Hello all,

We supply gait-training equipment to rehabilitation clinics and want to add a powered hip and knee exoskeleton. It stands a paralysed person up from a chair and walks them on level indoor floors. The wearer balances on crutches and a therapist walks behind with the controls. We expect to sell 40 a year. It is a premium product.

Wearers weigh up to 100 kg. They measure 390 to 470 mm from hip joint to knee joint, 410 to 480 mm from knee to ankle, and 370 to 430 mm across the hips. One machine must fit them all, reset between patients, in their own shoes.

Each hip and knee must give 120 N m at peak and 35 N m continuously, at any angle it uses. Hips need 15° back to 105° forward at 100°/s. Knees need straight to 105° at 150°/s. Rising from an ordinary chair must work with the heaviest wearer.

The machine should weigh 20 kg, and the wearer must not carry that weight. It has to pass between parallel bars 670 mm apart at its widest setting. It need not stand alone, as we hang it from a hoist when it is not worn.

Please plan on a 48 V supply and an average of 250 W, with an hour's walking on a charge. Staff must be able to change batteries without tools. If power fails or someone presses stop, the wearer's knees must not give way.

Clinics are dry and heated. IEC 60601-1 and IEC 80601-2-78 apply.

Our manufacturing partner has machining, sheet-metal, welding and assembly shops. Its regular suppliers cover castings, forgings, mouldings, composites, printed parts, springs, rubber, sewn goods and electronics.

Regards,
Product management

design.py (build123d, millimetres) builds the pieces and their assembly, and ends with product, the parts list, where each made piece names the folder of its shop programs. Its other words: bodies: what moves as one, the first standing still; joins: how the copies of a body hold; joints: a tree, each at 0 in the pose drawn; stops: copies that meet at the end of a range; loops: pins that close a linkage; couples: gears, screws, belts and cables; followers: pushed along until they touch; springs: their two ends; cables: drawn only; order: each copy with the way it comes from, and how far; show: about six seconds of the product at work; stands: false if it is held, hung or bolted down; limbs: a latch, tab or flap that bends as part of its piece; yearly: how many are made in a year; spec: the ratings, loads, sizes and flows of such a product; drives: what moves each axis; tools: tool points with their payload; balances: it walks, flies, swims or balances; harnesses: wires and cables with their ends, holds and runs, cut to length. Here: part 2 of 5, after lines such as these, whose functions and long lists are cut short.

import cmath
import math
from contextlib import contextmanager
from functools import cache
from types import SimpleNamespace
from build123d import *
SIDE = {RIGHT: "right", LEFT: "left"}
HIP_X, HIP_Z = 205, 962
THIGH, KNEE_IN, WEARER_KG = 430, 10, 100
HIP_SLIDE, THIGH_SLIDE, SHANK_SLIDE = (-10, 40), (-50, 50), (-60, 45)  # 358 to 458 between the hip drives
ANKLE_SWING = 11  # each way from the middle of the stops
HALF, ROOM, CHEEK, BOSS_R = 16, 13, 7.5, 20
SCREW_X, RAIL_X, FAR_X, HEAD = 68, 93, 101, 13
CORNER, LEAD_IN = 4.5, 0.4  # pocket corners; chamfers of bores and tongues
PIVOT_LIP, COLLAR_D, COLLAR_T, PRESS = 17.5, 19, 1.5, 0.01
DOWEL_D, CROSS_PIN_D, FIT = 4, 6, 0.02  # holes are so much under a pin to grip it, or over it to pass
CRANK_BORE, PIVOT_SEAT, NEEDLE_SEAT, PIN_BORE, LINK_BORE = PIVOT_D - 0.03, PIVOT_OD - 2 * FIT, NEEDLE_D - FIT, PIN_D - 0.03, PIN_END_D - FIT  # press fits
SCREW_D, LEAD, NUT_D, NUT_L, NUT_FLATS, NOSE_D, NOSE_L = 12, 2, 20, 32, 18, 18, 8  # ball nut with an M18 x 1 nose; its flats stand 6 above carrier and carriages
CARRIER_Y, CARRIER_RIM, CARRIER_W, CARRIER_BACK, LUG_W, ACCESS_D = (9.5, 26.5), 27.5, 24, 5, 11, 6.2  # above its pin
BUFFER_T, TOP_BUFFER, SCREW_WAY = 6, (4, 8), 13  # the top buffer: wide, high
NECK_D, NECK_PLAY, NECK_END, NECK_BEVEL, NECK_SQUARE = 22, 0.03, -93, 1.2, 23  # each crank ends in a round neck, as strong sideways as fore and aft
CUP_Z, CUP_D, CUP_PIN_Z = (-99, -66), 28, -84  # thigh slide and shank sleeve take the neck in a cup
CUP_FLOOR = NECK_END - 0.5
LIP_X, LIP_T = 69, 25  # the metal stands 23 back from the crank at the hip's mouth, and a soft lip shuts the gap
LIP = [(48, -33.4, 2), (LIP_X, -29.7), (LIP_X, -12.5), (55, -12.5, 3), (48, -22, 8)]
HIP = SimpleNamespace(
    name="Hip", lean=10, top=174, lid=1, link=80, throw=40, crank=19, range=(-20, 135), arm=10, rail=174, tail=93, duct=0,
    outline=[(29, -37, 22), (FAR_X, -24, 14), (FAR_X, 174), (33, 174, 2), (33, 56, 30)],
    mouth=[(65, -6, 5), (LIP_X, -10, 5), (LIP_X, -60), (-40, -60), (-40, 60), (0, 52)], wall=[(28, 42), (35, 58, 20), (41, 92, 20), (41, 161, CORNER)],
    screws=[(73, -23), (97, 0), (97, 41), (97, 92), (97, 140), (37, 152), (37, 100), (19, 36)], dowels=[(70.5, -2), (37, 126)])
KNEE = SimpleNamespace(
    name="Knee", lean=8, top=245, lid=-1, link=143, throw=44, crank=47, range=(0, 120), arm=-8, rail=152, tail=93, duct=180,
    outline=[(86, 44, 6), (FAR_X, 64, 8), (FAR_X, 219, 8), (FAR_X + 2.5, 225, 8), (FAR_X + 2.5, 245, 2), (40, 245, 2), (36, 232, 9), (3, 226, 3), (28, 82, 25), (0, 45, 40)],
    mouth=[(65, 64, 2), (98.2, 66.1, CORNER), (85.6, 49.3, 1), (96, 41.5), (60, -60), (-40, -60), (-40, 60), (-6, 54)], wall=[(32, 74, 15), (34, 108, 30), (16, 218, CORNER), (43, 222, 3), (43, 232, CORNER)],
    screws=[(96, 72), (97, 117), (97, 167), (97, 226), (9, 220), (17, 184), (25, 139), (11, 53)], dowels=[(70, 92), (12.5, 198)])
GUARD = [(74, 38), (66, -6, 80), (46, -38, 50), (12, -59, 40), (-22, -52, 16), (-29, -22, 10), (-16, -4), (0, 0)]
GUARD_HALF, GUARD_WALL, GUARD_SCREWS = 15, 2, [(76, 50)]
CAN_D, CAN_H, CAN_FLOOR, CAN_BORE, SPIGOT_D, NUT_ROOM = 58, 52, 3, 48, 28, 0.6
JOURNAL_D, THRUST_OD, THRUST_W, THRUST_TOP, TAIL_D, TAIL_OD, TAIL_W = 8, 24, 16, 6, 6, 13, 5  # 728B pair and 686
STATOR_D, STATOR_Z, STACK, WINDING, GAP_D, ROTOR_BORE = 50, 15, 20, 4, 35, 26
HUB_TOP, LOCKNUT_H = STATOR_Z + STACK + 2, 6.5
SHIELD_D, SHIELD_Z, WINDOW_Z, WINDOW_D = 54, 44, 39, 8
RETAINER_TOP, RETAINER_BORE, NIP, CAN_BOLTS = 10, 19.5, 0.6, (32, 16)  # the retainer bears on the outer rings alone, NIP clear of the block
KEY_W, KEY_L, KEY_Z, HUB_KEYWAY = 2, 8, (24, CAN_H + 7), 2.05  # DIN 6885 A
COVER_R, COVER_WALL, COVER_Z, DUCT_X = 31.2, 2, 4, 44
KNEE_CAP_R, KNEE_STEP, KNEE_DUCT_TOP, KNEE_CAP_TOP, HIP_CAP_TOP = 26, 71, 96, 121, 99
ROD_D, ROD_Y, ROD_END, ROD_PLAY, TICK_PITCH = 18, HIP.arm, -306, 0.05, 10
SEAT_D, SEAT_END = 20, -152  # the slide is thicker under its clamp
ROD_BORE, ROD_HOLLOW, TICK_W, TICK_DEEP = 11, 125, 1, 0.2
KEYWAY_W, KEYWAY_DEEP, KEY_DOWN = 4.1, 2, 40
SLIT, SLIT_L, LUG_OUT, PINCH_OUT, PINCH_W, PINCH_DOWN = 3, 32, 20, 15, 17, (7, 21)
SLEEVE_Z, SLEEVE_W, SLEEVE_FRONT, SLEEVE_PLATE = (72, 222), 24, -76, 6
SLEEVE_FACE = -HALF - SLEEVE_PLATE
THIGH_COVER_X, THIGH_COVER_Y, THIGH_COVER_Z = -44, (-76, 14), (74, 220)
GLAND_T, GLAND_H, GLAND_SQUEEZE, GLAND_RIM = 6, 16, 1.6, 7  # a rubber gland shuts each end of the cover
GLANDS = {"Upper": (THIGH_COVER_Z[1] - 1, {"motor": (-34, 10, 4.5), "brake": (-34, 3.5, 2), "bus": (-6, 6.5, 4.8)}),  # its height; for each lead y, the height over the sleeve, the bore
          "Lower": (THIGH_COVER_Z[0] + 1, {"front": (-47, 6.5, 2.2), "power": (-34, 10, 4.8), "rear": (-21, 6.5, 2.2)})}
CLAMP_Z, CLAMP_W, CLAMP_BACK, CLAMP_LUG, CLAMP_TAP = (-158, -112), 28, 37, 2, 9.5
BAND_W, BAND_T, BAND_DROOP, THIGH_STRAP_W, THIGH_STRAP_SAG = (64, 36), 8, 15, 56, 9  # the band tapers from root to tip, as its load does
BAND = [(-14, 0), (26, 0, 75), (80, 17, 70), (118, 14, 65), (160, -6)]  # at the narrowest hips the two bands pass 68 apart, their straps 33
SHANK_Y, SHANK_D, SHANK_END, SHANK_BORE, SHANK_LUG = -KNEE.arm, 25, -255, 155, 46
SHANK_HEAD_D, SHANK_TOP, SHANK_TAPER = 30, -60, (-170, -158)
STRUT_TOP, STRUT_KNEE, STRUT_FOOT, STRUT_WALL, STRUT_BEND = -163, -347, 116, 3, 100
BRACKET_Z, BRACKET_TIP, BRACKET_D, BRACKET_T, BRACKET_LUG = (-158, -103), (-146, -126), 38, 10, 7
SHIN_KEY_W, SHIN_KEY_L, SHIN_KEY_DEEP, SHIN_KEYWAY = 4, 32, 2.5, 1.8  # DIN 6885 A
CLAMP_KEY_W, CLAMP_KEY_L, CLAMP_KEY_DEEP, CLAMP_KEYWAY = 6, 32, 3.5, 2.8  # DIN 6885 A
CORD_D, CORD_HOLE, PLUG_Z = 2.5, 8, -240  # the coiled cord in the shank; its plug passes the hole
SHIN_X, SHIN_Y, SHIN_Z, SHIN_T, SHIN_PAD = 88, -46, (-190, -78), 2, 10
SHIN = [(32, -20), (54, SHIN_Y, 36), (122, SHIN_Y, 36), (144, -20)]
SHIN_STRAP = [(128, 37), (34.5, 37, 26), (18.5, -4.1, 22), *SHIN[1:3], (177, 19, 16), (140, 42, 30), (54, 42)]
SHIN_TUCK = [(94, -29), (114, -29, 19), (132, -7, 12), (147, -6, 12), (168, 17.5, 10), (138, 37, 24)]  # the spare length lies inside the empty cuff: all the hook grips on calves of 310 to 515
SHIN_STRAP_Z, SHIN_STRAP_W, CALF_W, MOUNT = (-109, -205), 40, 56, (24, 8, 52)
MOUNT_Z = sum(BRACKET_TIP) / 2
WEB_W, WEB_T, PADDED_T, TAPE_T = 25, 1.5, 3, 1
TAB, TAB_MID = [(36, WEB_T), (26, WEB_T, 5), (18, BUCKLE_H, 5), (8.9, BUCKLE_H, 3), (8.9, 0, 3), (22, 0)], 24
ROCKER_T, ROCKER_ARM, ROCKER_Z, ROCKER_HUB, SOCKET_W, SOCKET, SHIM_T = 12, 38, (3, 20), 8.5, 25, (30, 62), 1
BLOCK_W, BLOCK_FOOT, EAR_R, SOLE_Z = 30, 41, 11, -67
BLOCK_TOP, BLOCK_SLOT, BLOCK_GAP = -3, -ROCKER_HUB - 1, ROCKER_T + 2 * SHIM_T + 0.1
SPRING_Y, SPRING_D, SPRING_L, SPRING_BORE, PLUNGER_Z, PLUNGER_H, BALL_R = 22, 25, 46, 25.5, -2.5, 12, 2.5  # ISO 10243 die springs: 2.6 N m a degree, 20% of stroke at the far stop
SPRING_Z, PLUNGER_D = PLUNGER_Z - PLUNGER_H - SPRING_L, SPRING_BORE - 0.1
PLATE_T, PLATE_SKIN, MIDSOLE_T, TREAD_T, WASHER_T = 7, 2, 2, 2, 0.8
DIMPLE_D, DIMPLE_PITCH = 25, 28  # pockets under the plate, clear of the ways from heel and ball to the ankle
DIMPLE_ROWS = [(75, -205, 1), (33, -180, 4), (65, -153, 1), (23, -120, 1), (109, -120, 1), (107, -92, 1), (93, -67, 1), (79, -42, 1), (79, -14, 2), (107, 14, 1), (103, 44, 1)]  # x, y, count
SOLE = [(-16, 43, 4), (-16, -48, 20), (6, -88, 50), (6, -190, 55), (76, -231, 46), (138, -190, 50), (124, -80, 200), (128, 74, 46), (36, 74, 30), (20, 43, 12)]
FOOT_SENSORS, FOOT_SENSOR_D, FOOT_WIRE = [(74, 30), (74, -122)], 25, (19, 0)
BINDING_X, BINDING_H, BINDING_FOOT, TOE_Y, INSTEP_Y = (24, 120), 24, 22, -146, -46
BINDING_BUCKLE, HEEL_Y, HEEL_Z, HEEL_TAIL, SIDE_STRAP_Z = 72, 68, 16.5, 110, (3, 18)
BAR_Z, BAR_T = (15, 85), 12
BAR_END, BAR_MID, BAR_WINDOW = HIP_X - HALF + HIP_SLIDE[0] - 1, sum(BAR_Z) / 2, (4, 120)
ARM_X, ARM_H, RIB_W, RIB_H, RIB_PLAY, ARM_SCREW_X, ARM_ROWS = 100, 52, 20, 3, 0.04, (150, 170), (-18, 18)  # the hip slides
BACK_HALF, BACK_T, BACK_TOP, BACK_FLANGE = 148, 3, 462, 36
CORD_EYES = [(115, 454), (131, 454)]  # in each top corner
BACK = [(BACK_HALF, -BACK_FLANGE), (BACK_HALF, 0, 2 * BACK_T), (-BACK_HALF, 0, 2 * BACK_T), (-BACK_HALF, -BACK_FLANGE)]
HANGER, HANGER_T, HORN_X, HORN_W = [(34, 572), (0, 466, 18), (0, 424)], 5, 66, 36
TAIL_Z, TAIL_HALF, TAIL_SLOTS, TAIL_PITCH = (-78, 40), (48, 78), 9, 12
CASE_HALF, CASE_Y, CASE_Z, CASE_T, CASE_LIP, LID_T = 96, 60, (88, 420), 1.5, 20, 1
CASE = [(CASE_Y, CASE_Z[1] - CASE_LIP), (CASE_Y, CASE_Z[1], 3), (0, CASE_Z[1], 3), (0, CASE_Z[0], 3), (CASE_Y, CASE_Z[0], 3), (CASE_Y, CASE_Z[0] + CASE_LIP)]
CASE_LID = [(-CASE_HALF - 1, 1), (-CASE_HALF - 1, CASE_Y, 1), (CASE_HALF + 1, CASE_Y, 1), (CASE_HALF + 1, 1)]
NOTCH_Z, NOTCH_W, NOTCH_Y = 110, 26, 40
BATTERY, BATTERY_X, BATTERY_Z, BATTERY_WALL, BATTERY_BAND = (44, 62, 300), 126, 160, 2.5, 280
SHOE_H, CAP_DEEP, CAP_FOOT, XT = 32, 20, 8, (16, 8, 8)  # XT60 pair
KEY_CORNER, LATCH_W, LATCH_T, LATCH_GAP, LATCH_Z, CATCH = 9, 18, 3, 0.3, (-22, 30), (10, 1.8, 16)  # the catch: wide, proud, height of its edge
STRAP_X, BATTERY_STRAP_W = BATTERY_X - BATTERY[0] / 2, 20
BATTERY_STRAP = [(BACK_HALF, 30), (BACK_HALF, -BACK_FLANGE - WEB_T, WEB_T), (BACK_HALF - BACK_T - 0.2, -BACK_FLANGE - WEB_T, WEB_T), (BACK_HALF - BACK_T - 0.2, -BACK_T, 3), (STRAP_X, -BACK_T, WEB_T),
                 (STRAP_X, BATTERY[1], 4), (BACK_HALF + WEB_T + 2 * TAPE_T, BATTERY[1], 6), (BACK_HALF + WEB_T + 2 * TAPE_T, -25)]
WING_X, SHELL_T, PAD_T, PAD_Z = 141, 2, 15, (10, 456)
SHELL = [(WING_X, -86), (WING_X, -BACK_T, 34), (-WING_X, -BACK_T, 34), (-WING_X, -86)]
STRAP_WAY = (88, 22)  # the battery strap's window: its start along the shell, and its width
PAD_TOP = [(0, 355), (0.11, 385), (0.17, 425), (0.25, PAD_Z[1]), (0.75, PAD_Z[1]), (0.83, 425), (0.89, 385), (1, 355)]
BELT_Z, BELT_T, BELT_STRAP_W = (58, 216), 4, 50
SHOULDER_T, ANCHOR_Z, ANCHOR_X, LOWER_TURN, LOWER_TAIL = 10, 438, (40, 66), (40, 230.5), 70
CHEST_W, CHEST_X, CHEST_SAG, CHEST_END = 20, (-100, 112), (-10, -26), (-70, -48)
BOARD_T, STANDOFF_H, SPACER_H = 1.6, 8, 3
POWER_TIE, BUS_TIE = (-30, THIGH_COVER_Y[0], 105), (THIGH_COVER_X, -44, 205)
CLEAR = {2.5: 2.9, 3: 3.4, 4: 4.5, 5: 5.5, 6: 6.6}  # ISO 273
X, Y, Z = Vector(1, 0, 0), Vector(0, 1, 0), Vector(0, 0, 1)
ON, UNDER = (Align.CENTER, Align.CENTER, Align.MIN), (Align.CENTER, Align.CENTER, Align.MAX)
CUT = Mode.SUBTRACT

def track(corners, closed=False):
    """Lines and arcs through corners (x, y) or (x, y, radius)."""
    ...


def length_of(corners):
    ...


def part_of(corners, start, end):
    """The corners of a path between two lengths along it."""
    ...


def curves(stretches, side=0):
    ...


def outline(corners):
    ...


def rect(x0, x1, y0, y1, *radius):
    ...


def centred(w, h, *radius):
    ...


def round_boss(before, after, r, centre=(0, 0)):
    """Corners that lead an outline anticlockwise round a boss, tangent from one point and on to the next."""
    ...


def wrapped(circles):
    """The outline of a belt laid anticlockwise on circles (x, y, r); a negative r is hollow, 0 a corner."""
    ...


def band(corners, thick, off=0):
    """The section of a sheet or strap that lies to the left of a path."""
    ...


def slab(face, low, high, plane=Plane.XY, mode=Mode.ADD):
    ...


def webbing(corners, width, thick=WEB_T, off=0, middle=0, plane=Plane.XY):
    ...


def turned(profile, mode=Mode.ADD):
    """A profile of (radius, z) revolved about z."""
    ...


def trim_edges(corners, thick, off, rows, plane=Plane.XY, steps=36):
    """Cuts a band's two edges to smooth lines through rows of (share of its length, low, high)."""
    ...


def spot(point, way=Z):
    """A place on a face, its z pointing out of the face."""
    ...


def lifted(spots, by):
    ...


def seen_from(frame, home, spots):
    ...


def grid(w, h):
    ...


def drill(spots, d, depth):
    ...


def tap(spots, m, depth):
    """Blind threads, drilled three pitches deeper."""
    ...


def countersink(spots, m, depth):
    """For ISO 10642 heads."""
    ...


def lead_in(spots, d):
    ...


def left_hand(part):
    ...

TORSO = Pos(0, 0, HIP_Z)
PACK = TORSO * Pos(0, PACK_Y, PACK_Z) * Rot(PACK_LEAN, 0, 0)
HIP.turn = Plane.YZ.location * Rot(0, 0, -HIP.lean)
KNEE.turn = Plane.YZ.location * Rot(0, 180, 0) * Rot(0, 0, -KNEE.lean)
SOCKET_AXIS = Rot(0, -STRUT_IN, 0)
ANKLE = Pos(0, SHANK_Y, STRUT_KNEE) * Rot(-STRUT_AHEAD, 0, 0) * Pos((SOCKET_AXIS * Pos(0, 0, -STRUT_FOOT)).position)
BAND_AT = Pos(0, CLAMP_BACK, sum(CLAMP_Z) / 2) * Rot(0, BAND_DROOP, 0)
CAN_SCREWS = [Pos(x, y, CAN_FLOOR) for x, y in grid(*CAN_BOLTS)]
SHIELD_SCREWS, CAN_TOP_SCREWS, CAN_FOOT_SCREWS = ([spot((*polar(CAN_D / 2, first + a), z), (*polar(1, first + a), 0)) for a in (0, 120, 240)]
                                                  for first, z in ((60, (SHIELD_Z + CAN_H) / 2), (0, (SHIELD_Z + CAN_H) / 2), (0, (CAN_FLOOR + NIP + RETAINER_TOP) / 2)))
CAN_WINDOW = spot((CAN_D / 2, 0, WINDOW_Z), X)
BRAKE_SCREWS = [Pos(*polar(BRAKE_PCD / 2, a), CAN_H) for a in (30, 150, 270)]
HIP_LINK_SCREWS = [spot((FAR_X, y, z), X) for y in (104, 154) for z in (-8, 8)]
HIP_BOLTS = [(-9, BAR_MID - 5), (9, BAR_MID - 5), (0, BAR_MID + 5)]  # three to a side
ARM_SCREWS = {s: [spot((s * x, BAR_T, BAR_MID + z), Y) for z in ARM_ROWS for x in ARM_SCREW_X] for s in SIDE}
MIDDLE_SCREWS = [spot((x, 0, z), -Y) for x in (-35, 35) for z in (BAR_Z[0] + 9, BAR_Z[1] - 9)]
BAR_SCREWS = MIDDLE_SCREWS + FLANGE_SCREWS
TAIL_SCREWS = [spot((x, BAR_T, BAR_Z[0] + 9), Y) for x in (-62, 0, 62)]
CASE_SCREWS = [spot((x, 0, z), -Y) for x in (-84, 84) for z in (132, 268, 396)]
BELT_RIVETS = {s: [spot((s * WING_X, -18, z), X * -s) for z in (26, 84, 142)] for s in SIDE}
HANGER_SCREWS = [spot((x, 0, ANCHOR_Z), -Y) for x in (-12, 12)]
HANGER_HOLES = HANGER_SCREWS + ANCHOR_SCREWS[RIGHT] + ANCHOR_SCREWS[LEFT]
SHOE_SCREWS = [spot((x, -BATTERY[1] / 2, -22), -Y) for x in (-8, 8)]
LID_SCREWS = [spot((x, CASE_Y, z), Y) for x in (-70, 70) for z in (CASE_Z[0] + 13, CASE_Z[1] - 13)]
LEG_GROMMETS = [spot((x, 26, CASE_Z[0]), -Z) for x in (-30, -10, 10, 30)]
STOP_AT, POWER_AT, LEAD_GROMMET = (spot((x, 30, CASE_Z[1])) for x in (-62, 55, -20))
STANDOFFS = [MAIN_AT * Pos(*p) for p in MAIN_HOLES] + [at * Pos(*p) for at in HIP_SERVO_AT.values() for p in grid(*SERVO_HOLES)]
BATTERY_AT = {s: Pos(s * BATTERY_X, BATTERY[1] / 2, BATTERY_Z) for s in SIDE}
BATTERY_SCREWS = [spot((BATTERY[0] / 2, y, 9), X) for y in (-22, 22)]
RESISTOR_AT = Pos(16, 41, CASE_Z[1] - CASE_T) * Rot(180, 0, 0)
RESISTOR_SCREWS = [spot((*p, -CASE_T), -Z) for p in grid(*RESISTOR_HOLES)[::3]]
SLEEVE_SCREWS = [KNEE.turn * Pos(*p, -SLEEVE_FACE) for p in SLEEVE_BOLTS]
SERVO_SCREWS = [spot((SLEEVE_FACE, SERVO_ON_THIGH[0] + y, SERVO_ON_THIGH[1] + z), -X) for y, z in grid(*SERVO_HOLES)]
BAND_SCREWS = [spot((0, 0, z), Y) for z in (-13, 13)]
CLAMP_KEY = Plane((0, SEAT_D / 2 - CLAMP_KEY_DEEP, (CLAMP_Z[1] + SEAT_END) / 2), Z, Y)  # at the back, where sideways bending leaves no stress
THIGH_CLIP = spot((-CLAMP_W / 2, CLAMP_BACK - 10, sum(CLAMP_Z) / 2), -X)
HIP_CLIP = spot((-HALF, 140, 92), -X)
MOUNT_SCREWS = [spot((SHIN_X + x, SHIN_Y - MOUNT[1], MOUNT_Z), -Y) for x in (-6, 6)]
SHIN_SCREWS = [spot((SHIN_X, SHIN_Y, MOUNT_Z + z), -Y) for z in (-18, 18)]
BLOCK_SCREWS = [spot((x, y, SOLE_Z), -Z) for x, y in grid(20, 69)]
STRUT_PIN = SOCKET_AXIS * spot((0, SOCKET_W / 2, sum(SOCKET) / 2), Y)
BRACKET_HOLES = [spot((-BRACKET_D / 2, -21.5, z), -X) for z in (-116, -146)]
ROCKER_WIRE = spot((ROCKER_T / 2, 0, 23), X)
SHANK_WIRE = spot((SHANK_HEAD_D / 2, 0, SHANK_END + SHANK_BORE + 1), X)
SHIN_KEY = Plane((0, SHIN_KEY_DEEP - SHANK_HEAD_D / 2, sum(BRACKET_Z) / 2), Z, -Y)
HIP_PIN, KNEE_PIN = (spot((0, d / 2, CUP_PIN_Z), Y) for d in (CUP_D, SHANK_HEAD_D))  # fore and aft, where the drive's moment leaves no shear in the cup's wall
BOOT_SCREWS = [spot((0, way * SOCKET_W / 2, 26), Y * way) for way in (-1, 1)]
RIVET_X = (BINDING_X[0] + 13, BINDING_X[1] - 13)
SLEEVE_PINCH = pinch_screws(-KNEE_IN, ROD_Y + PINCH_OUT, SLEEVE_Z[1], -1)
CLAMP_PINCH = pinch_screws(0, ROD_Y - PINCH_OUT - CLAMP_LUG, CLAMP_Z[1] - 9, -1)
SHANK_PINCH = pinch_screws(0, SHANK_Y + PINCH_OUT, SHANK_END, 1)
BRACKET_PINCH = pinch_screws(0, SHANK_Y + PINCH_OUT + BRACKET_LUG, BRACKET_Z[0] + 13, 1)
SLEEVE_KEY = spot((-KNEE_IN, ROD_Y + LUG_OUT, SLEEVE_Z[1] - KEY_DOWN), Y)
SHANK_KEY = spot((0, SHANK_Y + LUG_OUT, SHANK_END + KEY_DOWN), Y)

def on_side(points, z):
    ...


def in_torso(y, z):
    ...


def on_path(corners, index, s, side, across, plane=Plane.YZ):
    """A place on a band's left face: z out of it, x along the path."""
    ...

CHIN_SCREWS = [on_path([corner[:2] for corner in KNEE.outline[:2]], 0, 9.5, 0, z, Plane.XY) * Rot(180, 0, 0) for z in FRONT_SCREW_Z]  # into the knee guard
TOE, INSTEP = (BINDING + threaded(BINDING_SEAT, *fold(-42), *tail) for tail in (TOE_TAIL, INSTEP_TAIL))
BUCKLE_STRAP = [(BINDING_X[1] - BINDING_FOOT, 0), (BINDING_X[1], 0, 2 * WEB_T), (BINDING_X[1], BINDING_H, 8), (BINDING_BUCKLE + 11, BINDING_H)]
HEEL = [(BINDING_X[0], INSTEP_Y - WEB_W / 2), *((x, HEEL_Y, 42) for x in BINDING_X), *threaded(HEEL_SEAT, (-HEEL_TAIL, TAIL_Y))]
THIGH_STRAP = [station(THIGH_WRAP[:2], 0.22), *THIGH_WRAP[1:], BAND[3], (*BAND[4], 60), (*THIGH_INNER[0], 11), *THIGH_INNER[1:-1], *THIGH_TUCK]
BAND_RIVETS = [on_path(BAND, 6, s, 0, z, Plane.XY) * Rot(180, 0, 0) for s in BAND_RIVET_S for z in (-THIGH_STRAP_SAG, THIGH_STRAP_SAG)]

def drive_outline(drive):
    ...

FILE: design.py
def make_bearing_block():
    spigot, seat, floor, top = SPIGOT_D / 2 - 0.02, THRUST_OD / 2, THRUST_TOP - THRUST_W, THRUST_TOP - NIP
    with BuildPart() as housing:
        turned([(RETAINER_BORE / 2, NUT_ROOM - HEAD), (NUT_D / 2 + 0.2, NUT_ROOM - HEAD), (NUT_D / 2 + 0.8, -HEAD), (spigot - LEAD_IN, -HEAD), (spigot, LEAD_IN - HEAD), (spigot, 0),
                (CAN_D / 2, 0), (CAN_D / 2, CAN_FLOOR), (spigot, CAN_FLOOR), (spigot, top - LEAD_IN), (spigot - LEAD_IN, top),
                (seat + LEAD_IN, top), (seat, top - LEAD_IN), (seat, floor), (RETAINER_BORE / 2, floor)])
        drill(CAN_SCREWS, CLEAR[4], CAN_FLOOR)
    return housing.part


def make_motor_can():
    """Lifts off with its stator, and so frees the bearing block's screws."""
    pilot, stator, shield = CAN_BORE / 2, STATOR_D / 2 + 0.025, SHIELD_D / 2
    with BuildPart() as can:
        turned([(pilot, CAN_FLOOR), (CAN_D / 2, CAN_FLOOR), (CAN_D / 2, CAN_H - LEAD_IN), (CAN_D / 2 - LEAD_IN, CAN_H), (shield + LEAD_IN, CAN_H), (shield, CAN_H - LEAD_IN),
                (shield, SHIELD_Z), (stator + LEAD_IN, SHIELD_Z), (stator, SHIELD_Z - LEAD_IN), (stator, STATOR_Z), (pilot, STATOR_Z)])
        countersink(CAN_FOOT_SCREWS + CAN_TOP_SCREWS, 3, 6)
        drill(SHIELD_SCREWS, CLEAR[3], 4)
        drill([CAN_WINDOW], WINDOW_D, 6)
    return can.part


def make_bearing_retainer():
    r, pilot, bore, under = CAN_BORE / 2 - 0.02, SPIGOT_D / 2, RETAINER_BORE / 2, CAN_FLOOR + NIP
    with BuildPart() as plate:
        turned([(pilot, under), (r, under), (r, RETAINER_TOP - LEAD_IN), (r - LEAD_IN, RETAINER_TOP), (bore, RETAINER_TOP), (bore, THRUST_TOP), (pilot, THRUST_TOP)])
        countersink(on_side(grid(*CAN_BOLTS), RETAINER_TOP), 4, RETAINER_TOP)
        tap(CAN_FOOT_SCREWS, 3, 11)
    return plate.part


def make_rotor_hub():
    r, seat = ROTOR_BORE / 2 - 0.02, STATOR_Z - 2
    with BuildPart() as hub:
        turned([(JOURNAL_D / 2, THRUST_TOP), (6.2, THRUST_TOP), (6.2, seat - 2), (r + 1.5, seat - 2), (r + 1.5, seat), (r, seat), (r, HUB_TOP - 0.5), (r - 0.5, HUB_TOP), (JOURNAL_D / 2, HUB_TOP)])
        slab(rect(0, JOURNAL_D / 2 + 1, -HUB_KEYWAY / 2, HUB_KEYWAY / 2), THRUST_TOP, HUB_TOP, mode=CUT)
    return hub.part


def make_end_shield():
    r, seat = SHIELD_D / 2 - 0.02, (TAIL_OD - PRESS) / 2
    with BuildPart() as shield:
        turned([(seat + 0.3, SHIELD_Z), (r - 0.5, SHIELD_Z), (r, SHIELD_Z + 0.5), (r, CAN_H), (5.5, CAN_H), (5.5, SHIELD_Z + TAIL_W), (seat, SHIELD_Z + TAIL_W), (seat, SHIELD_Z + 0.3)])
        drill(BRAKE_SCREWS, 3, CAN_H - SHIELD_Z)
        tap(SHIELD_SCREWS + CAN_TOP_SCREWS, 3, 9)
    return shield.part


def make_top_buffer():
    with BuildPart() as buffer:
        slab(centred(CARRIER_W, TOP_BUFFER[1], 1), 0, TOP_BUFFER[0])
    return buffer.part


def make_bottom_buffer():
    with BuildPart() as buffer:
        slab(centred(10, 24, 1), 0, BUFFER_T)
    return buffer.part


def make_hip_lip():
    """Soft foam: it keeps fingers out from behind the crank, and gives if one is there."""
    with BuildPart() as lip:
        slab(outline(LIP), 0, LIP_T)
    return lip.part


def make_hip_motor_cap():
    def plan(inset):
        r, back = COVER_R - inset, DUCT_X - inset
        return wrapped([(0, 0, r), (back - 16 + inset, -12, 16 - inset), (back - 16 + inset, 12, 16 - inset)])

    with BuildPart() as cap:
        slab(plan(0), COVER_Z, HIP_CAP_TOP)
        fillet(cap.edges().group_by(Axis.Z)[-1], 5)
        slab(plan(COVER_WALL), COVER_Z, HIP_CAP_TOP - 3, mode=CUT)
        slab(rect(29, DUCT_X, -COVER_R, COVER_R), COVER_Z, 20, mode=CUT)  # the wires leave here
        drill(lifted(SHIELD_SCREWS, 8), CLEAR[3], 9)
        drill(lifted(SHIELD_SCREWS[::2], 10), 6.5, 10)  # the two rear screws sit on the can
    return cap.part


def make_knee_motor_cap():
    r, top, wall = KNEE_CAP_R, KNEE_CAP_TOP, COVER_WALL
    with BuildPart() as cap:
        neck = KNEE_STEP + 6
        turned([(0, COVER_Z), (COVER_R, COVER_Z), (COVER_R, KNEE_STEP, 3), (r - 2, neck), (r - 2, neck + 3), (r, neck + 5), (r, top, 4), (0, top)])
        slab(outline([(15, 14), (DUCT_X, 14, 2), (DUCT_X, KNEE_DUCT_TOP, 18), (15, KNEE_DUCT_TOP)]), -9, 9, Plane.XZ)
        turned([(0, COVER_Z), (COVER_R - wall, COVER_Z), (COVER_R - wall, KNEE_STEP - 1), (r - 4, neck - 1), (r - 4, neck + 4), (r - wall, neck + 6), (r - wall, top - wall, 2), (0, top - wall)], CUT)
        slab(outline([(10, 0), (DUCT_X - wall, 0), (DUCT_X - wall, KNEE_DUCT_TOP - wall, 16), (10, KNEE_DUCT_TOP - wall)]), -7, 7, Plane.XZ, CUT)
        drill(lifted(SHIELD_SCREWS, 3), CLEAR[3], 4)
    return cap.part


def make_knee_guard():
    """Shuts in the crank and its links; the shank passes between its cheeks."""
    inside = GUARD_HALF - GUARD_WALL
    with BuildPart() as guard:
        slab(outline(GUARD), -GUARD_HALF, GUARD_HALF)
        room = [(72, 38), (64, -5.4, 78), (44.6, -36.6, 48), (20, -51.8), (20, -70), (-40, -70), (-40, 38)]
        slab(outline(room), -inside, inside, mode=CUT)
        slab(Pos(0.2, -0.4) * drive_outline(KNEE), -HALF, HALF, mode=CUT)
        slab(outline([(69.5, 26), (71.8, 26), (75, 38), (83.2, 46.1, 5), (96.1, 63.3, 4.5), (69.5, 63.3, 6)]), 0.1 - ROOM, ROOM - 0.1)
        drill(on_side(GUARD_SCREWS, ROOM), 2.3, 2 * ROOM)
        drill(CHIN_SCREWS, 2.3, 14.5)
    return guard.part


# ======== Leg pieces
def cup_profile(r, top):
    """From the rim of a head that takes a crank's neck to the middle of its floor. The bore carries the bending, the pin only twist and pull."""
    bore = NECK_D / 2
    return [(r, top - LEAD_IN), (r - LEAD_IN, top), (bore + LEAD_IN, top), (bore, top - LEAD_IN), (bore, CUP_FLOOR, 1.5), (0, CUP_FLOOR)]


def leg_key_seat(plane, width, length):
    slab(centred(length, width - FIT, (width - FIT) / 2), 0, width, plane, CUT)


def pinch(x, y, way, z0, z1, screws):
    """A slit from a bore's middle outward, and the M4 screws across it."""
    slab(rect(x - SLIT / 2, x + SLIT / 2, z0, z1, SLIT / 2), -y, -y - way * 30, Plane.XZ, CUT)
    drill(screws, 4, PINCH_W)
    drill(screws, CLEAR[4], PINCH_W / 2)


def keyway(y, key_z, travel):
    """The dog screw runs in it: it keeps the slide from turning, and stops it at both ends."""
    slab(rect(-KEYWAY_W / 2, KEYWAY_W / 2, key_z + travel[0] - 2, key_z + travel[1] + 2, KEYWAY_W / 2), -(y + ROD_D / 2 - KEYWAY_DEEP), -(y + ROD_D), Plane.XZ, CUT)


def tick_heights():
    return [SLEEVE_Z[1] - THIGH + k for k in range(THIGH_SLIDE[0], THIGH_SLIDE[1], TICK_PITCH)]


def thigh_slide_profile():
    r, seat = (ROD_D - ROD_PLAY) / 2, (SEAT_D - ROD_PLAY) / 2
    return [(0, ROD_END + ROD_HOLLOW + 2), (ROD_BORE / 2, ROD_END + ROD_HOLLOW), (ROD_BORE / 2, ROD_END), (r - 1, ROD_END), (r, ROD_END + 1),
            (r, CLAMP_Z[0] + 2, 16), (seat, SEAT_END), (seat, CUP_Z[0], 2), (CUP_D / 2, CUP_Z[0]), *cup_profile(CUP_D / 2, CUP_Z[1])]


def make_thigh_slide():
    with BuildPart() as slide:
        turned(thigh_slide_profile())
        for z in tick_heights():  # on the side, where the drives' bending leaves no stress
            slab(rect((ROD_D - ROD_PLAY) / 2 - TICK_DEEP, ROD_D, -5, 5), z - TICK_W / 2, z + TICK_W / 2, mode=CUT)
        drill([HIP_PIN], CROSS_PIN_D + FIT, CUP_D)
        leg_key_seat(CLAMP_KEY, CLAMP_KEY_W, CLAMP_KEY_L)
        keyway(0, SLEEVE_KEY.position.Z - THIGH, THIGH_SLIDE)
    return slide.part


@cache
def make_right_thigh_sleeve():
    """Takes the slide, carries the knee drive, and cools the knee's amplifier."""
    (low, high), back = SLEEVE_Z, ROD_Y + SLEEVE_W / 2
    with BuildPart() as sleeve:
        slab(outline([(SLEEVE_FRONT, low, 10), (back, low), (back, high), (SLEEVE_FRONT, high, 10)]), SLEEVE_FACE, -HALF, Plane.YZ)
        slab(rect(back - SLEEVE_W, back, low, high), -HALF, SLEEVE_FACE + SLEEVE_W, Plane.YZ)
        lug = outline([(back - 1, high - 61), (back, high - 61), (back, high - 57, 5), (ROD_Y + LUG_OUT, high - 48, 4), (ROD_Y + LUG_OUT, high), (back - 1, high)])
        slab(lug, -KNEE_IN - PINCH_W / 2, -KNEE_IN + PINCH_W / 2, Plane.YZ)
        drill([Pos(-KNEE_IN, ROD_Y, high)], ROD_D, high - low)
        pinch(-KNEE_IN, ROD_Y, 1, high - SLIT_L, high + 5, SLEEVE_PINCH)
        drill(lifted(SLEEVE_PINCH, 4), 9, 4)
        drill([SLEEVE_KEY], 6, LUG_OUT)
        countersink(SLEEVE_SCREWS, 5, SLEEVE_PLATE)
        drill(SERVO_SCREWS, 3, SLEEVE_PLATE)
    return sleeve.part


def make_left_thigh_sleeve():
    return left_hand(make_right_thigh_sleeve())


def gland_plane(end):
    """x along the sleeve's face, y out from it."""
    return Plane((SLEEVE_FACE, 0, GLANDS[end][0] - GLAND_T / 2), Y, Z)


def gland_outline(end):
    """A wedge, so that the cover squeezes it from three sides."""
    first, *_, last = (y for y, _, _ in GLANDS[end][1].values())
    front, back = first - GLAND_RIM, last + GLAND_RIM
    return outline([(front - GLAND_H / 4, 0), (back + GLAND_H / 4, 0), (back, GLAND_H, 3), (front, GLAND_H, 3)])


def gland(end):
    with BuildPart() as wedge:
        slab(gland_outline(end), -GLAND_T / 2, GLAND_T / 2)
        for y, height, bore in GLANDS[end][1].values():
            drill([Pos(y, height, GLAND_T / 2)], bore, GLAND_T)
    return wedge.part


def make_upper_gland():
    return gland("Upper")


def make_lower_gland():
    return gland("Lower")


@cache
def make_right_thigh_cover():
    (front, back), (low, high), wall = THIGH_COVER_Y, THIGH_COVER_Z, COVER_WALL

    def section(x, inset, bevel):
        return Plane.YZ.offset(x) * rect(front + inset + 2 * bevel, back - inset - bevel / 2, low + inset + bevel / 2, high - inset - bevel, 9 - inset)

    with BuildPart() as cover:
        loft([section(SLEEVE_FACE, 0, 0), section(THIGH_COVER_X + 8, 0, 0), section(THIGH_COVER_X, 0, 5)], ruled=True)
        loft([section(SLEEVE_FACE, wall, 0), section(THIGH_COVER_X + 9, wall, 0), section(THIGH_COVER_X + wall, wall, 4.5)], ruled=True, mode=CUT)
        posts, tall = SERVO_SCREWS[::3], SLEEVE_FACE - THIGH_COVER_X
        with Locations(*lifted(posts, SPACER_H + BOARD_T)):
            Cone(3.5, 5, tall - SPACER_H - BOARD_T - 1, align=ON)
        drill(lifted(posts, tall), CLEAR[3], tall)
        drill(lifted(posts, tall), 6.2, 2)
        drill([spot(Vector(tie) + across * way, out) for tie, across, out in ((POWER_TIE, X, -Y), (BUS_TIE, Y, -X)) for way in (-3.5, 3.5)], 3, wall + 1)  # for cable ties
        for end in GLANDS:
            slab(Pos(0, -GLAND_SQUEEZE) * gland_outline(end), -2, GLAND_T + 2, gland_plane(end), CUT)
    return cover.part


def make_left_thigh_cover():
    return left_hand(make_right_thigh_cover())


@cache
def make_right_thigh_clamp():
    half, lug, front = CLAMP_W / 2, PINCH_W / 2, ROD_Y - LUG_OUT - CLAMP_LUG
    with BuildPart() as clamp:
        slab(outline([(-lug, front, 1), (lug, front, 1), (lug, -0.5, 7), (half, 5, 4), (half, CLAMP_BACK, 2), (-half, CLAMP_BACK, 2), (-half, 5, 4), (-lug, -0.5, 7)]), *CLAMP_Z)
        drill([Pos(0, ROD_Y, CLAMP_Z[1])], SEAT_D, CLAMP_Z[1] - CLAMP_Z[0])
        slab(Pos(0, ROD_Y + SEAT_D / 2) * centred(CLAMP_KEY_W + FIT, 2 * CLAMP_KEYWAY), *CLAMP_Z, mode=CUT)
        pinch(0, ROD_Y, -1, CLAMP_Z[0] - 5, CLAMP_Z[1] + 5, CLAMP_PINCH)
        tap([BAND_AT * s for s in BAND_SCREWS], 5, CLAMP_TAP)
        tap([THIGH_CLIP], 4, 8)
    return clamp.part


def make_left_thigh_clamp():
    return left_hand(make_right_thigh_clamp())


def make_thigh_band():
    root, tip = (w / 2 for w in BAND_W)
    start, end = BAND[0][0], BAND[-1][0] + BAND_T
    with BuildPart() as strip:
        slab(band(BAND, BAND_T), -root, root)
        slab(outline([(start, -root, 12), (8, -root, 40), (124, -tip, 80), (end, -tip), (end, tip), (124, tip, 80), (8, root, 40), (start, root, 12)]), -50, 50, Plane.XZ, Mode.INTERSECT)
        fillet(strip.faces().sort_by(Axis.X)[-1].edges().sort_by(SortBy.LENGTH)[:2], 8)
        drill(lifted(BAND_SCREWS, BAND_T), CLEAR[5], BAND_T)
        drill(BAND_RIVETS, 3.2, BAND_T)
    return strip.part


def make_thigh_strap():
    with BuildPart() as strap:
        webbing(THIGH_STRAP, THIGH_STRAP_W, PADDED_T, -PADDED_T)
        for s in SIDE:  # punched for either leg
            drill([Pos(0, 0, s * THIGH_STRAP_SAG) * hole for hole in lifted(BAND_RIVETS, PADDED_T)], 3.2, PADDED_T)
    return strap.part


def shank_sleeve_profile(lug_r=SHANK_D / 2 - 0.02):
    r, head, lug_top, floor = SHANK_D / 2 - 0.02, SHANK_HEAD_D / 2 - 0.02, SHANK_END + SHANK_LUG, SHANK_END + SHANK_BORE
    lug = [(lug_r, lug_top), (r, lug_top)] if lug_r > r else []
    return [(ROD_D / 2, SHANK_END), (lug_r, SHANK_END), *lug, (r, SHANK_TAPER[0], 30), (head, SHANK_TAPER[1]), *cup_profile(head, SHANK_TOP),
            (0, floor + 3.8), (ROD_D / 2 - 0.1, floor + 0.6), (ROD_D / 2 - 0.1, floor), (ROD_D / 2, floor)]


def make_shank_sleeve():
    lug = [(PINCH_W / 2, 11, 7), (PINCH_W / 2, LUG_OUT, 1), (-PINCH_W / 2, LUG_OUT, 1), (-PINCH_W / 2, 11, 7)]
    with BuildPart() as sleeve:
        turned(shank_sleeve_profile())
        slab(outline(lug + round_boss(lug[-1], lug[0], SHANK_D / 2 + 0.5)), SHANK_END, SHANK_END + SHANK_LUG)
        drill([spot((0, 0, SHANK_END), -Z)], ROD_D + ROD_PLAY, SHANK_BORE)  # the strut is drawn tube
        lead_in([spot((0, 0, SHANK_END), -Z)], ROD_D + ROD_PLAY)
        drill([KNEE_PIN], CROSS_PIN_D + FIT, SHANK_HEAD_D)
        pinch(0, 0, 1, SHANK_END - 5, SHANK_END + SLIT_L, [Pos(0, -SHANK_Y) * s for s in SHANK_PINCH])
        drill([Pos(0, -SHANK_Y) * SHANK_KEY], 6, LUG_OUT)
        drill([SHANK_WIRE], CORD_HOLE, SHANK_HEAD_D)  # the foot's cord comes out on the outer side
        leg_key_seat(SHIN_KEY, SHIN_KEY_W, SHIN_KEY_L)
    return sleeve.part


def strut_path():
    """The plane of the strut's bend, and its centre line in that plane."""
    top, down = Vector(0, SHANK_Y, STRUT_TOP), -Z
    end = (ANKLE * SOCKET_AXIS * Pos(0, 0, SOCKET[0])).position
    plane = Plane(top, down, down.cross(end - top))
    return plane, [(0, 0), (STRUT_TOP - STRUT_KNEE, 0, STRUT_BEND), tuple(plane.to_local_coords(end))[:2]]


@cache
def make_right_shank_strut():
    plane, path = strut_path()
    with BuildPart() as strut:
        with BuildSketch(Plane(plane.origin)):
            Circle((ROD_D - ROD_PLAY) / 2)  # drawn tube, the middle of h11
            Circle(ROD_D / 2 - STRUT_WALL, mode=CUT)
        sweep(path=plane * Wire(curves(track(path))))
        chamfer([end.outer_wire().edge() for end in strut.faces().filter_by(GeomType.PLANE)], 0.5)
        keyway(SHANK_Y, SHANK_KEY.position.Z, SHANK_SLIDE)
        drill([ANKLE * STRUT_PIN], 4.1, SOCKET_W)
    return strut.part


def make_left_shank_strut():
    return left_hand(make_right_shank_strut())


@cache
def make_right_shin_bracket():
    r, lug, back, seat, tip = BRACKET_D / 2, PINCH_W / 2, SHANK_Y + LUG_OUT + BRACKET_LUG, SHIN_Y - MOUNT[1], SHIN_X + MOUNT[0] / 2
    plan = [(-lug, back, 1), (-lug, 24.5, 7), (-r, 17, 10), (-r, -38, 40), (22, seat - BRACKET_T, 50), (tip, seat - BRACKET_T, 2), (tip, seat),
            (26, seat, 30), (-4.5, -32, 20), (-4.5, -14, 9), (r, -6, 14), (r, 17, 10), (lug, 24.5, 7), (lug, back, 1)]
    with BuildPart() as bracket:
        slab(outline(plan), *BRACKET_Z)
        for full, slim, way in zip(BRACKET_Z, BRACKET_TIP, (-1, 1)):
            slab(outline([(r + 2, full), (66, slim, 30), (tip + 5, slim), (tip + 5, full + way), (r + 2, full + way)]), 0, 80, Plane.XZ, CUT)
        drill([Pos(0, SHANK_Y, BRACKET_Z[1])], SHANK_HEAD_D, BRACKET_Z[1] - BRACKET_Z[0])
        slab(Pos(0, SHANK_Y - SHANK_HEAD_D / 2) * centred(SHIN_KEY_W + FIT, 2 * SHIN_KEYWAY), *BRACKET_Z, mode=CUT)
        pinch(0, SHANK_Y, 1, BRACKET_Z[0] - 5, BRACKET_Z[1] + 5, BRACKET_PINCH)
        drill(BRACKET_HOLES, 9, 16)
        drill(lifted(MOUNT_SCREWS, BRACKET_T), CLEAR[5], BRACKET_T)
    return bracket.part


def make_left_shin_bracket():
    return left_hand(make_right_shin_bracket())


def about_mount(spots):
    return [Pos(0, 0, -MOUNT_Z) * s for s in spots]


def make_shin_mount():
    with BuildPart() as mount:
        slab(Pos(SHIN_X, 0) * centred(MOUNT[0], MOUNT[2], 4), -SHIN_Y, MOUNT[1] - SHIN_Y, Plane.XZ)
        drill(about_mount(MOUNT_SCREWS), 5, MOUNT[1])
        drill(lifted(about_mount(SHIN_SCREWS), MOUNT[1]), CLEAR[4], MOUNT[1])
    return mount.part


def make_shin_plate():
    half = (SHIN_Z[1] - SHIN_Z[0]) / 2
    with BuildPart() as plate:
        slab(band(SHIN, SHIN_T), -half, half)
        drill(about_mount(SHIN_SCREWS), 5.4, SHIN_T)
    return plate.part


def make_shin_pad():
    half = (SHIN_Z[1] - SHIN_Z[0]) / 2 + 6
    with BuildPart() as pad:
        slab(band(SHIN, SHIN_PAD, SHIN_T), -half, half)
        drill(about_mount(SHIN_SCREWS), 10, SHIN_T + SHIN_PAD)
    return pad.part


def make_shin_strap():
    first, *middle, last = SHIN_STRAP
    padded = [(97, first[1]), *middle, (103, last[1])]
    with BuildPart() as strap:
        slab(band(padded, PADDED_T, -PADDED_T), -CALF_W, CALF_W)
        widths = ((0, CALF_W), (0.19, CALF_W), (0.29, SHIN_STRAP_W), (0.62, SHIN_STRAP_W), (0.78, CALF_W), (1, CALF_W))
        trim_edges(padded, PADDED_T, -PADDED_T, [(share, -w / 2, w / 2) for share, w in widths], steps=60)
        for tongue in ([*SHIN_TUCK, padded[0]], [padded[-1], last]):  # they close on each other by hook and loop
            slab(band(tongue, PADDED_T, -PADDED_T), 3 - CALF_W / 2, CALF_W / 2 - 3)
    return strap.part


# ======== Ankle and foot pieces
def beside_socket(x, s):
    p = (SOCKET_AXIS * Pos(x, 0, s)).position
    return p.X, p.Z

@cache
def make_right_ankle_rocker():
    """Its thrust screws bear level with the pivot, and so hardly slide; the arms' ends land flat on the block."""
    t, w, (low, high), swing = ROCKER_T / 2, SOCKET_W / 2, ROCKER_Z, math.radians(ANKLE_SWING)
    heel = (low - BLOCK_TOP / math.cos(swing)) / math.tan(swing)
    arm = [(ROCKER_HUB, -ROCKER_HUB, ROCKER_HUB), (ROCKER_HUB, low, 2.6), (heel, low), (ROCKER_ARM, low + (ROCKER_ARM - heel) * math.tan(swing)), (ROCKER_ARM, 9), (SPRING_Y + 5, high)]
    with BuildPart() as rocker:
        slab(outline([(-t, low), (t, low), (t, 24, 5), beside_socket(w, SOCKET[1]), beside_socket(-w, SOCKET[1]), (*beside_socket(-w, 25), 3), (-t, 14, 5)]), -w, w, Plane.XZ)
        slab(outline(arm + [(-y, *rest) for y, *rest in arm[::-1]]), -t, t, Plane.YZ)
        drill([spot((t, 0, 0), X)], PIN_BORE, ROCKER_T)
        lead_in([spot((t, 0, 0), X)], PIN_BORE)
        drill(on_side([(0, -SPRING_Y), (0, SPRING_Y)], high), 6, high - low)
        mouth = [SOCKET_AXIS * Pos(0, 0, SOCKET[1])]
        drill(mouth, ROD_D + ROD_PLAY, SOCKET[1] - SOCKET[0])
        lead_in(mouth, ROD_D + ROD_PLAY)
        drill(mouth, 10, SOCKET[1] - 21)  # way for the foot's wires
        drill([ROCKER_WIRE], 6.5, 12)
        drill([STRUT_PIN], 4.1, SOCKET_W)
        tap(BOOT_SCREWS, 3, 7)
    return rocker.part


def make_left_ankle_rocker():
    return left_hand(make_right_ankle_rocker())


@cache
def ankle_cover(half):
    rows = [(-24, -17.5, 20, -44, 44), (2, -19, 20, -44, 44), (30, -28, 16, -32, 44), (50, -36, 7, -23, 40), (66, -38, -2, -18, 22)]
    screw = BOOT_SCREWS[half:half + 1]

    def sections(wall):
        return [Plane.XY.offset(z - wall * (z > 60)) * rect(x0 + wall, x1 - wall, y0 + wall, y1 - wall, 6 + max(z, 0) / 8 - wall) for z, x0, x1, y0, y1 in rows]

    with BuildPart() as cover:
        loft(sections(0))
        loft(sections(1.6), mode=CUT)
        with Locations(*screw):
            Cylinder(4.4, 40, align=ON)
        loft(sections(0), mode=Mode.INTERSECT)
        drill(lifted(screw, 40), 6.2, 38)
        drill(lifted(screw, 2), CLEAR[3], 2)
        for way in (-1, 1):
            slab(outline([(way * 6, -25), (way * 38, -4, 10), (way * 50, -4), (way * 50, -25)]), -30, 30, Plane.YZ, CUT)
        with Locations(SOCKET_AXIS * Pos(0, 0, SOCKET[1])):
            with Locations((0, 0, 0.5)):
                Cylinder(12, 14, align=ON)
            Cylinder(ROD_D / 2 + 0.3, 40, mode=CUT)
        split(bisect_by=Plane.XZ, keep=(Keep.TOP, Keep.BOTTOM)[half])
    return cover.part


def make_right_front_ankle_cover():
    return ankle_cover(0)


def make_right_rear_ankle_cover():
    return ankle_cover(1)


def make_left_front_ankle_cover():
    return left_hand(ankle_cover(0))


def make_left_rear_ankle_cover():
    return left_hand(ankle_cover(1))


def make_ankle_block():
    half, top = BLOCK_W / 2, ROCKER_ARM + 0.5
    with BuildPart() as block:
        slab(outline([(-BLOCK_FOOT, SOLE_Z), (BLOCK_FOOT, SOLE_Z), (top, BLOCK_TOP), (EAR_R, BLOCK_TOP), (EAR_R, EAR_R, EAR_R), (-EAR_R, EAR_R, EAR_R), (-EAR_R, BLOCK_TOP), (-top, BLOCK_TOP)]), -half, half, Plane.YZ)
        slab(centred(BLOCK_GAP, 2 * SPRING_Y), BLOCK_SLOT, EAR_R, mode=CUT)
        drill([Pos(0, way * SPRING_Y, EAR_R) for way in (-1, 1)], SPRING_BORE, EAR_R - SPRING_Z)
        ears = [spot((way * half, 0, 0), X * way) for way in (-1, 1)]
        drill(ears, NEEDLE_SEAT, half)
        lead_in(ears, NEEDLE_SEAT)
        tap(BLOCK_SCREWS, 5, 10.5)
    return block.part


def make_spring_plunger(allowance=0):
    r, bevel = PLUNGER_D / 2 + allowance, 0.5 + allowance
    with BuildPart() as plunger:
        turned([(0, 0), (0, -PLUNGER_H - 4), (5.3, -PLUNGER_H - 4), (5.8, -PLUNGER_H - 3.5), (5.8, -PLUNGER_H, 0.6), (r - bevel, -PLUNGER_H), (r, bevel - PLUNGER_H), (r, -bevel), (r - bevel, 0)])
    return plunger.part


def rivet_places():
    return [(x, y) for y in (TOE_Y, INSTEP_Y) for x in RIVET_X]


def dimple_places():
    return [(x + k * DIMPLE_PITCH, y) for x, y, count in DIMPLE_ROWS for k in range(count)]


@cache
def make_right_foot_plate():
    with BuildPart() as plate:
        slab(outline(SOLE), SOLE_Z - PLATE_T, SOLE_Z)
        countersink(lifted(BLOCK_SCREWS, PLATE_T), 5, PLATE_T)
        drill(on_side(dimple_places(), SOLE_Z - PLATE_T), DIMPLE_D, PLATE_T - PLATE_SKIN)
        drill(on_side(rivet_places(), SOLE_Z - PLATE_T), DIMPLE_D - 5, PLATE_T - PLATE_SKIN)
        drill(on_side(rivet_places(), SOLE_Z - PLATE_T), 3.2, PLATE_T)
        drill([Pos(*FOOT_WIRE, SOLE_Z)], 6.5, PLATE_T)
    return plate.part


def make_left_foot_plate():
    return left_hand(make_right_foot_plate())


def make_midsole():
    with BuildPart() as sole:
        slab(outline(SOLE), -MIDSOLE_T / 2, MIDSOLE_T / 2)
        for sensor in FOOT_SENSORS:  # wire channels
            slab(wrapped([(*FOOT_WIRE, 3.5), (*sensor, 3.5)]), -MIDSOLE_T, MIDSOLE_T, mode=CUT)
        drill(on_side(FOOT_SENSORS, MIDSOLE_T / 2), FOOT_SENSOR_D + 1, MIDSOLE_T)
    return sole.part


def make_tread():
    with BuildPart() as tread:
        slab(outline(SOLE), -TREAD_T / 2, TREAD_T / 2)
    return tread.part


def binding(path, rivet_x):
    with BuildPart() as strap:
        webbing(path, WEB_W)
        drill([spot((rivet_x, WEB_T, 0), Y)], 3.2, WEB_T)
    return strap.part


def make_toe_strap():
    return binding(TOE, RIVET_X[0])


def make_instep_strap():
    return binding(INSTEP, RIVET_X[0])


def make_buckle_strap():
    """The inner half of a toe or instep binding."""
    return binding(BUCKLE_STRAP, RIVET_X[1])


def plain_strap(*sizes):
    with BuildPart() as strap:
        webbing(*sizes)
    return strap.part


def make_heel_strap():
    return plain_strap(HEEL, WEB_W)


def make_side_strap():
    with BuildPart() as strap:
        slab(rect(TOE_Y - WEB_W / 2, INSTEP_Y + WEB_W / 2, *SIDE_STRAP_Z), -WEB_T / 2, WEB_T / 2, Plane.YZ)
    return strap.part


def make_buckle_tab():
    return plain_strap(TAB, WEB_W)


def make_chest_tab():
    return plain_strap(TAB, CHEST_W)


# ======== Torso pieces
def hip_bolts(x):
    return [spot((x + dx, BAR_T, z), Y) for dx, z in HIP_BOLTS]


def rib_groove(x0, x1, frame=Pos()):
    slab(rect(BAR_T - RIB_H - 0.2, BAR_T + 1, BAR_MID - RIB_W / 2, BAR_MID + RIB_W / 2), x0, x1, Plane(frame * Plane.YZ.location), CUT)


def make_pelvis_bar():
    with BuildPart() as bar:
        slab(rect(-BAR_END, BAR_END, *BAR_Z, 5), 0, -BAR_T, Plane.XZ)
        for s in SIDE:  # the ends stay solid against the hips' torque
            slab(rect(*(s * x for x in BAR_WINDOW), BAR_Z[0] + 16, BAR_Z[1] - 16, 9), 0, -BAR_T, Plane.XZ, CUT)
            rib_groove(s * ARM_X, s * BAR_END)
            drill(ARM_SCREWS[s], 6, BAR_T)
        drill(BAR_SCREWS, 5, BAR_T)
        drill(TAIL_SCREWS, 4, BAR_T)
    return bar.part


@cache
def make_right_hip_slide():
    """Sets the hip's width. Its rib runs in the pelvis bar and keys the hip link against the leg's roll."""
    ends, (inner, outer) = (-HIP_X - HALF, -ARM_X), ARM_SCREW_X
    with BuildPart() as arm:
        slab(rect(*ends, BAR_MID - ARM_H / 2, BAR_MID + ARM_H / 2, 5), -BAR_T, -2 * BAR_T, Plane.XZ)
        slab(rect(*ends, BAR_MID - (RIB_W - RIB_PLAY) / 2, BAR_MID + (RIB_W - RIB_PLAY) / 2), -BAR_T, RIB_H - BAR_T, Plane.XZ)
        for z in ARM_ROWS:
            slab(Pos(0, BAR_MID + z) * rect(HIP_SLIDE[0] - outer - 3, HIP_SLIDE[1] - inner + 3, -CLEAR[6] / 2, CLEAR[6] / 2, CLEAR[6] / 2), 0, -2 * BAR_T, Plane.XZ, CUT)
        drill(lifted(hip_bolts(-HIP_X), BAR_T), CLEAR[6], BAR_T + RIB_H)
    return arm.part


def make_left_hip_slide():
    return left_hand(make_right_hip_slide())


def make_hip_link():
    """The wedge between a hip drive and its slide."""
    front = [tuple((HIP.turn * Pos(FAR_X, y)).position)[1:] for y in (166, 95)]
    with BuildPart() as link:
        slab(outline([*front, in_torso(BAR_T, BAR_Z[0] - 9), in_torso(BAR_T, BAR_Z[1] - 7)]), -HALF, HALF, Plane.YZ)
        bolts = [HIP.turn * s for s in HIP_LINK_SCREWS]
        drill(lifted(bolts, 8), CLEAR[5], 8)
        drill(lifted(bolts, 48), 9.5, 40)
        rib_groove(-HALF, HALF, TORSO.inverse() * PACK)
        tap(seen_from(TORSO, PACK, hip_bolts(0)), 6, 20)
        drill([HIP_CLIP], 4, 2 * HALF)
    return link.part


def make_back_plate():
    with BuildPart() as plate:
        slab(band(BACK, BACK_T), BAR_Z[0], BACK_TOP)
        for z0, z1 in ((104, 250), (286, 410)):  # windows
            slab(rect(-68, 68, z0, z1, 15), -1, BACK_T + 1, Plane.XZ, CUT)
        for s in SIDE:
            for z0, z1 in ((156, 258), (302, 446)):  # behind the batteries
                slab(rect(s * 98, s * 133, z0, z1, 10), -1, BACK_T + 1, Plane.XZ, CUT)
            slab(Pos(s * (STRAP_X - WEB_T), BATTERY_BAND) * centred(2 * WEB_T, BATTERY_STRAP_W + 3), -1, BACK_T + 1, Plane.XZ, CUT)
            drill(lifted([BATTERY_AT[s] * screw for screw in SHOE_SCREWS], BACK_T), CLEAR[3], BACK_T)
            drill(BELT_RIVETS[s], 3.2, BELT_T + BACK_T)
            drill([spot((s * x, -BACK_T, z), -Y) for x, z in CORD_EYES], 4, BACK_T)
        drill(lifted(BAR_SCREWS, BACK_T), CLEAR[5], BACK_T)
        drill(lifted(CASE_SCREWS + HANGER_HOLES, BACK_T), CLEAR[4], BACK_T)
    return plate.part


def make_hanger():
    """Two horns for the load-lifter straps and the hanging cord."""
    outer, inner = HORN_X + HORN_W / 2, HORN_X - HORN_W / 2
    with BuildPart() as hanger:
        slab(band(HANGER, HANGER_T), -outer, outer, Plane.YZ)
        slab(rect(-inner, inner, 454, 600, 8), -50, 10, Plane.XZ, CUT)
        with Locations(*[on_path(HANGER, 0, 9, 0, s * HORN_X) for s in SIDE]):
            Box(8, WEB_W + 1, 4 * HANGER_T, mode=CUT)
        drill([on_path(HANGER, 0, 24, HANGER_T, s * HORN_X) for s in SIDE], 8, HANGER_T)
        drill(HANGER_HOLES, 5.4, HANGER_T)
    return hanger.part


def make_tail_plate():
    (low, high), (narrow, wide) = TAIL_Z, TAIL_HALF
    with BuildPart() as tail:
        slab(outline([(-narrow - 6, low, 8), (narrow + 6, low, 8), (wide, -25, 20), (wide, high, 6), (-wide, high, 6), (-wide, -25, 20)]), -BAR_T, -BAR_T - BACK_T, Plane.XZ)
        with BuildSketch(Plane.XZ):
            with Locations((0, low + 28)):
                with GridLocations(TAIL_PITCH, 0, TAIL_SLOTS, 1):
                    SlotOverall(40, 5.5, rotation=90)
        extrude(amount=-BAR_T - BACK_T, mode=CUT)
        drill(lifted(TAIL_SCREWS, BACK_T), CLEAR[4], BACK_T)
    return tail.part


def make_case():
    with BuildPart() as case:
        slab(band(CASE, CASE_T), -CASE_HALF, CASE_HALF, Plane.YZ)
        drill(CASE_SCREWS + LID_SCREWS, 5.4, CASE_T)
        drill(STANDOFFS, 4.2, STANDOFF_H)
        drill(LEG_GROMMETS + [LEAD_GROMMET], 10, CASE_T)
        drill([STOP_AT], 16.2, CASE_T)
        drill([RESISTOR_AT * s for s in RESISTOR_SCREWS], CLEAR[3], CASE_T)
        with Locations(POWER_AT):
            Box(19.2, 13, 2 * CASE_T, mode=CUT)
    return case.part


def make_case_lid():
    with BuildPart() as lid:
        slab(band(CASE_LID, LID_T), *CASE_Z)
        drill(lifted(LID_SCREWS, LID_T), CLEAR[4], LID_T)
        slab(rect(-20, NOTCH_Y, NOTCH_Z - NOTCH_W / 2, NOTCH_Z + NOTCH_W / 2, 8), -BACK_HALF, BACK_HALF, Plane.YZ, CUT)
        with BuildSketch(Plane.XZ.offset(-CASE_Y)):
            with Locations((0, 150), (0, 360)):
                with GridLocations(12, 0, 9, 1):
                    SlotOverall(40, 3, rotation=90)
        extrude(amount=-LID_T, mode=CUT)
    return lid.part


def battery_plan(inset):
    return centred(BATTERY[0] - 2 * inset, BATTERY[1] - 2 * inset, max(4 - inset, 1))


def keyed_plan(inset):
    """A pack's foot and its seat in the shoe: turned round, it stops on the cut corner before the plugs meet."""
    x, y, r = BATTERY[0] / 2 - inset, BATTERY[1] / 2 - inset, 4 - inset
    return outline([(-x, -y, r), (x, -y, r), (x, y, r), (KEY_CORNER - x, y, r), (-x, y - KEY_CORNER, r)])


def make_battery_case():
    (w, d, h), (wide, proud, edge) = BATTERY, CATCH
    with BuildPart() as case:
        slab(battery_plan(0), 0, h)
        fillet(case.edges().group_by(Axis.Z)[-1], 2)
        slab(battery_plan(BATTERY_WALL), 0, h - BATTERY_WALL, mode=CUT)
        for s in SIDE:  # finger grips
            slab(rect(-18, 18, h - 58, h - 24, 3), s * (w / 2 - 1.2), s * w / 2, Plane.YZ, CUT)
            slab(rect(-14, 14, h - 54, h - 28, 2), s * (w / 2 - 1.2), s * (w / 2 + 1), Plane.YZ)
        slab(outline([(d / 2, edge - 7), (d / 2 + proud, edge - 2), (d / 2 + proud, edge), (d / 2, edge)]), -wide / 2, wide / 2, Plane.YZ)
        drill(BATTERY_SCREWS, CLEAR[3], BATTERY_WALL)
    return case.part


def make_battery_cap():
    with BuildPart() as cap:
        slab(keyed_plan(BATTERY_WALL + 0.1), -CAP_FOOT, 0)
        slab(battery_plan(BATTERY_WALL + 0.1), 0, CAP_DEEP)
        slab(centred(BATTERY[0], 36), 0, CAP_DEEP, mode=CUT)
        slab(centred(XT[1] + 0.1, XT[0] + 0.1), -CAP_FOOT, 0, mode=CUT)
        drill(BATTERY_SCREWS, 2.3, 12)
    return cap.part


def make_battery_shoe():
    """Its latch springs over the pack's catch, and a thumb bends it back."""
    back, (root, tip), (wide, _, edge) = BATTERY[1] / 2, LATCH_Z, CATCH
    near, far = back + LATCH_GAP, back + LATCH_GAP + LATCH_T
    with BuildPart() as shoe:
        slab(battery_plan(0), -SHOE_H, 0)
        slab(outline([(back, -SHOE_H), (far + 0.7, -SHOE_H), (far + 0.7, 0), (far, 4), (far, tip - 8, 4), (far + 4, tip - 1, 1), (near + 4.4, tip + 0.5, 1),
                      (near, tip - 7, 6), (near, 4), (near + 0.7, 0), (near + 0.7, root, 0.4), (back, root)]), -LATCH_W / 2, LATCH_W / 2, Plane.YZ)
        slab(rect(-wide / 2 - 0.5, wide / 2 + 0.5, edge - 7.5, edge + 0.3), -back, -far - 1, Plane.XZ, CUT)
        slab(keyed_plan(BATTERY_WALL - 0.15), -CAP_FOOT, 0, mode=CUT)
        slab(centred(XT[1] + 0.1, XT[0] + 0.1), -SHOE_H, 0, mode=CUT)
        slab(rect(-19, 19, -20, 28, 3), -SHOE_H, -CAP_FOOT - XT[2], mode=CUT)
        drill(SHOE_SCREWS, 2.3, 9)
    return shoe.part


def make_battery_strap():
    with BuildPart() as strap:
        webbing(BATTERY_STRAP, BATTERY_STRAP_W)
    return strap.part


def make_back_shell():
    with BuildPart() as shell:
        slab(band(SHELL, SHELL_T), *PAD_Z)
        trim_edges(SHELL, SHELL_T, 0, [(share, 0, top + 8) for share, top in PAD_TOP])
        drill(lifted(MIDDLE_SCREWS + HANGER_SCREWS, BACK_T + SHELL_T), 11, SHELL_T)
        drill(lifted(CASE_SCREWS, BACK_T + SHELL_T), CLEAR[4], SHELL_T)
        for s in SIDE:  # ways for the shoulder and battery straps
            slab(rect(s * 23, s * 83, ANCHOR_Z - 21, BACK_TOP + 5, 3), 0, 10, Plane.XZ, CUT)
        for start in (STRAP_WAY[0], length_of(SHELL) - sum(STRAP_WAY)):
            slab(band(part_of(SHELL, start, start + STRAP_WAY[1]), 3 * SHELL_T, -SHELL_T), *(BATTERY_BAND + way * (BATTERY_STRAP_W / 2 + 2) for way in (-1, 1)), mode=CUT)
    return shell.part
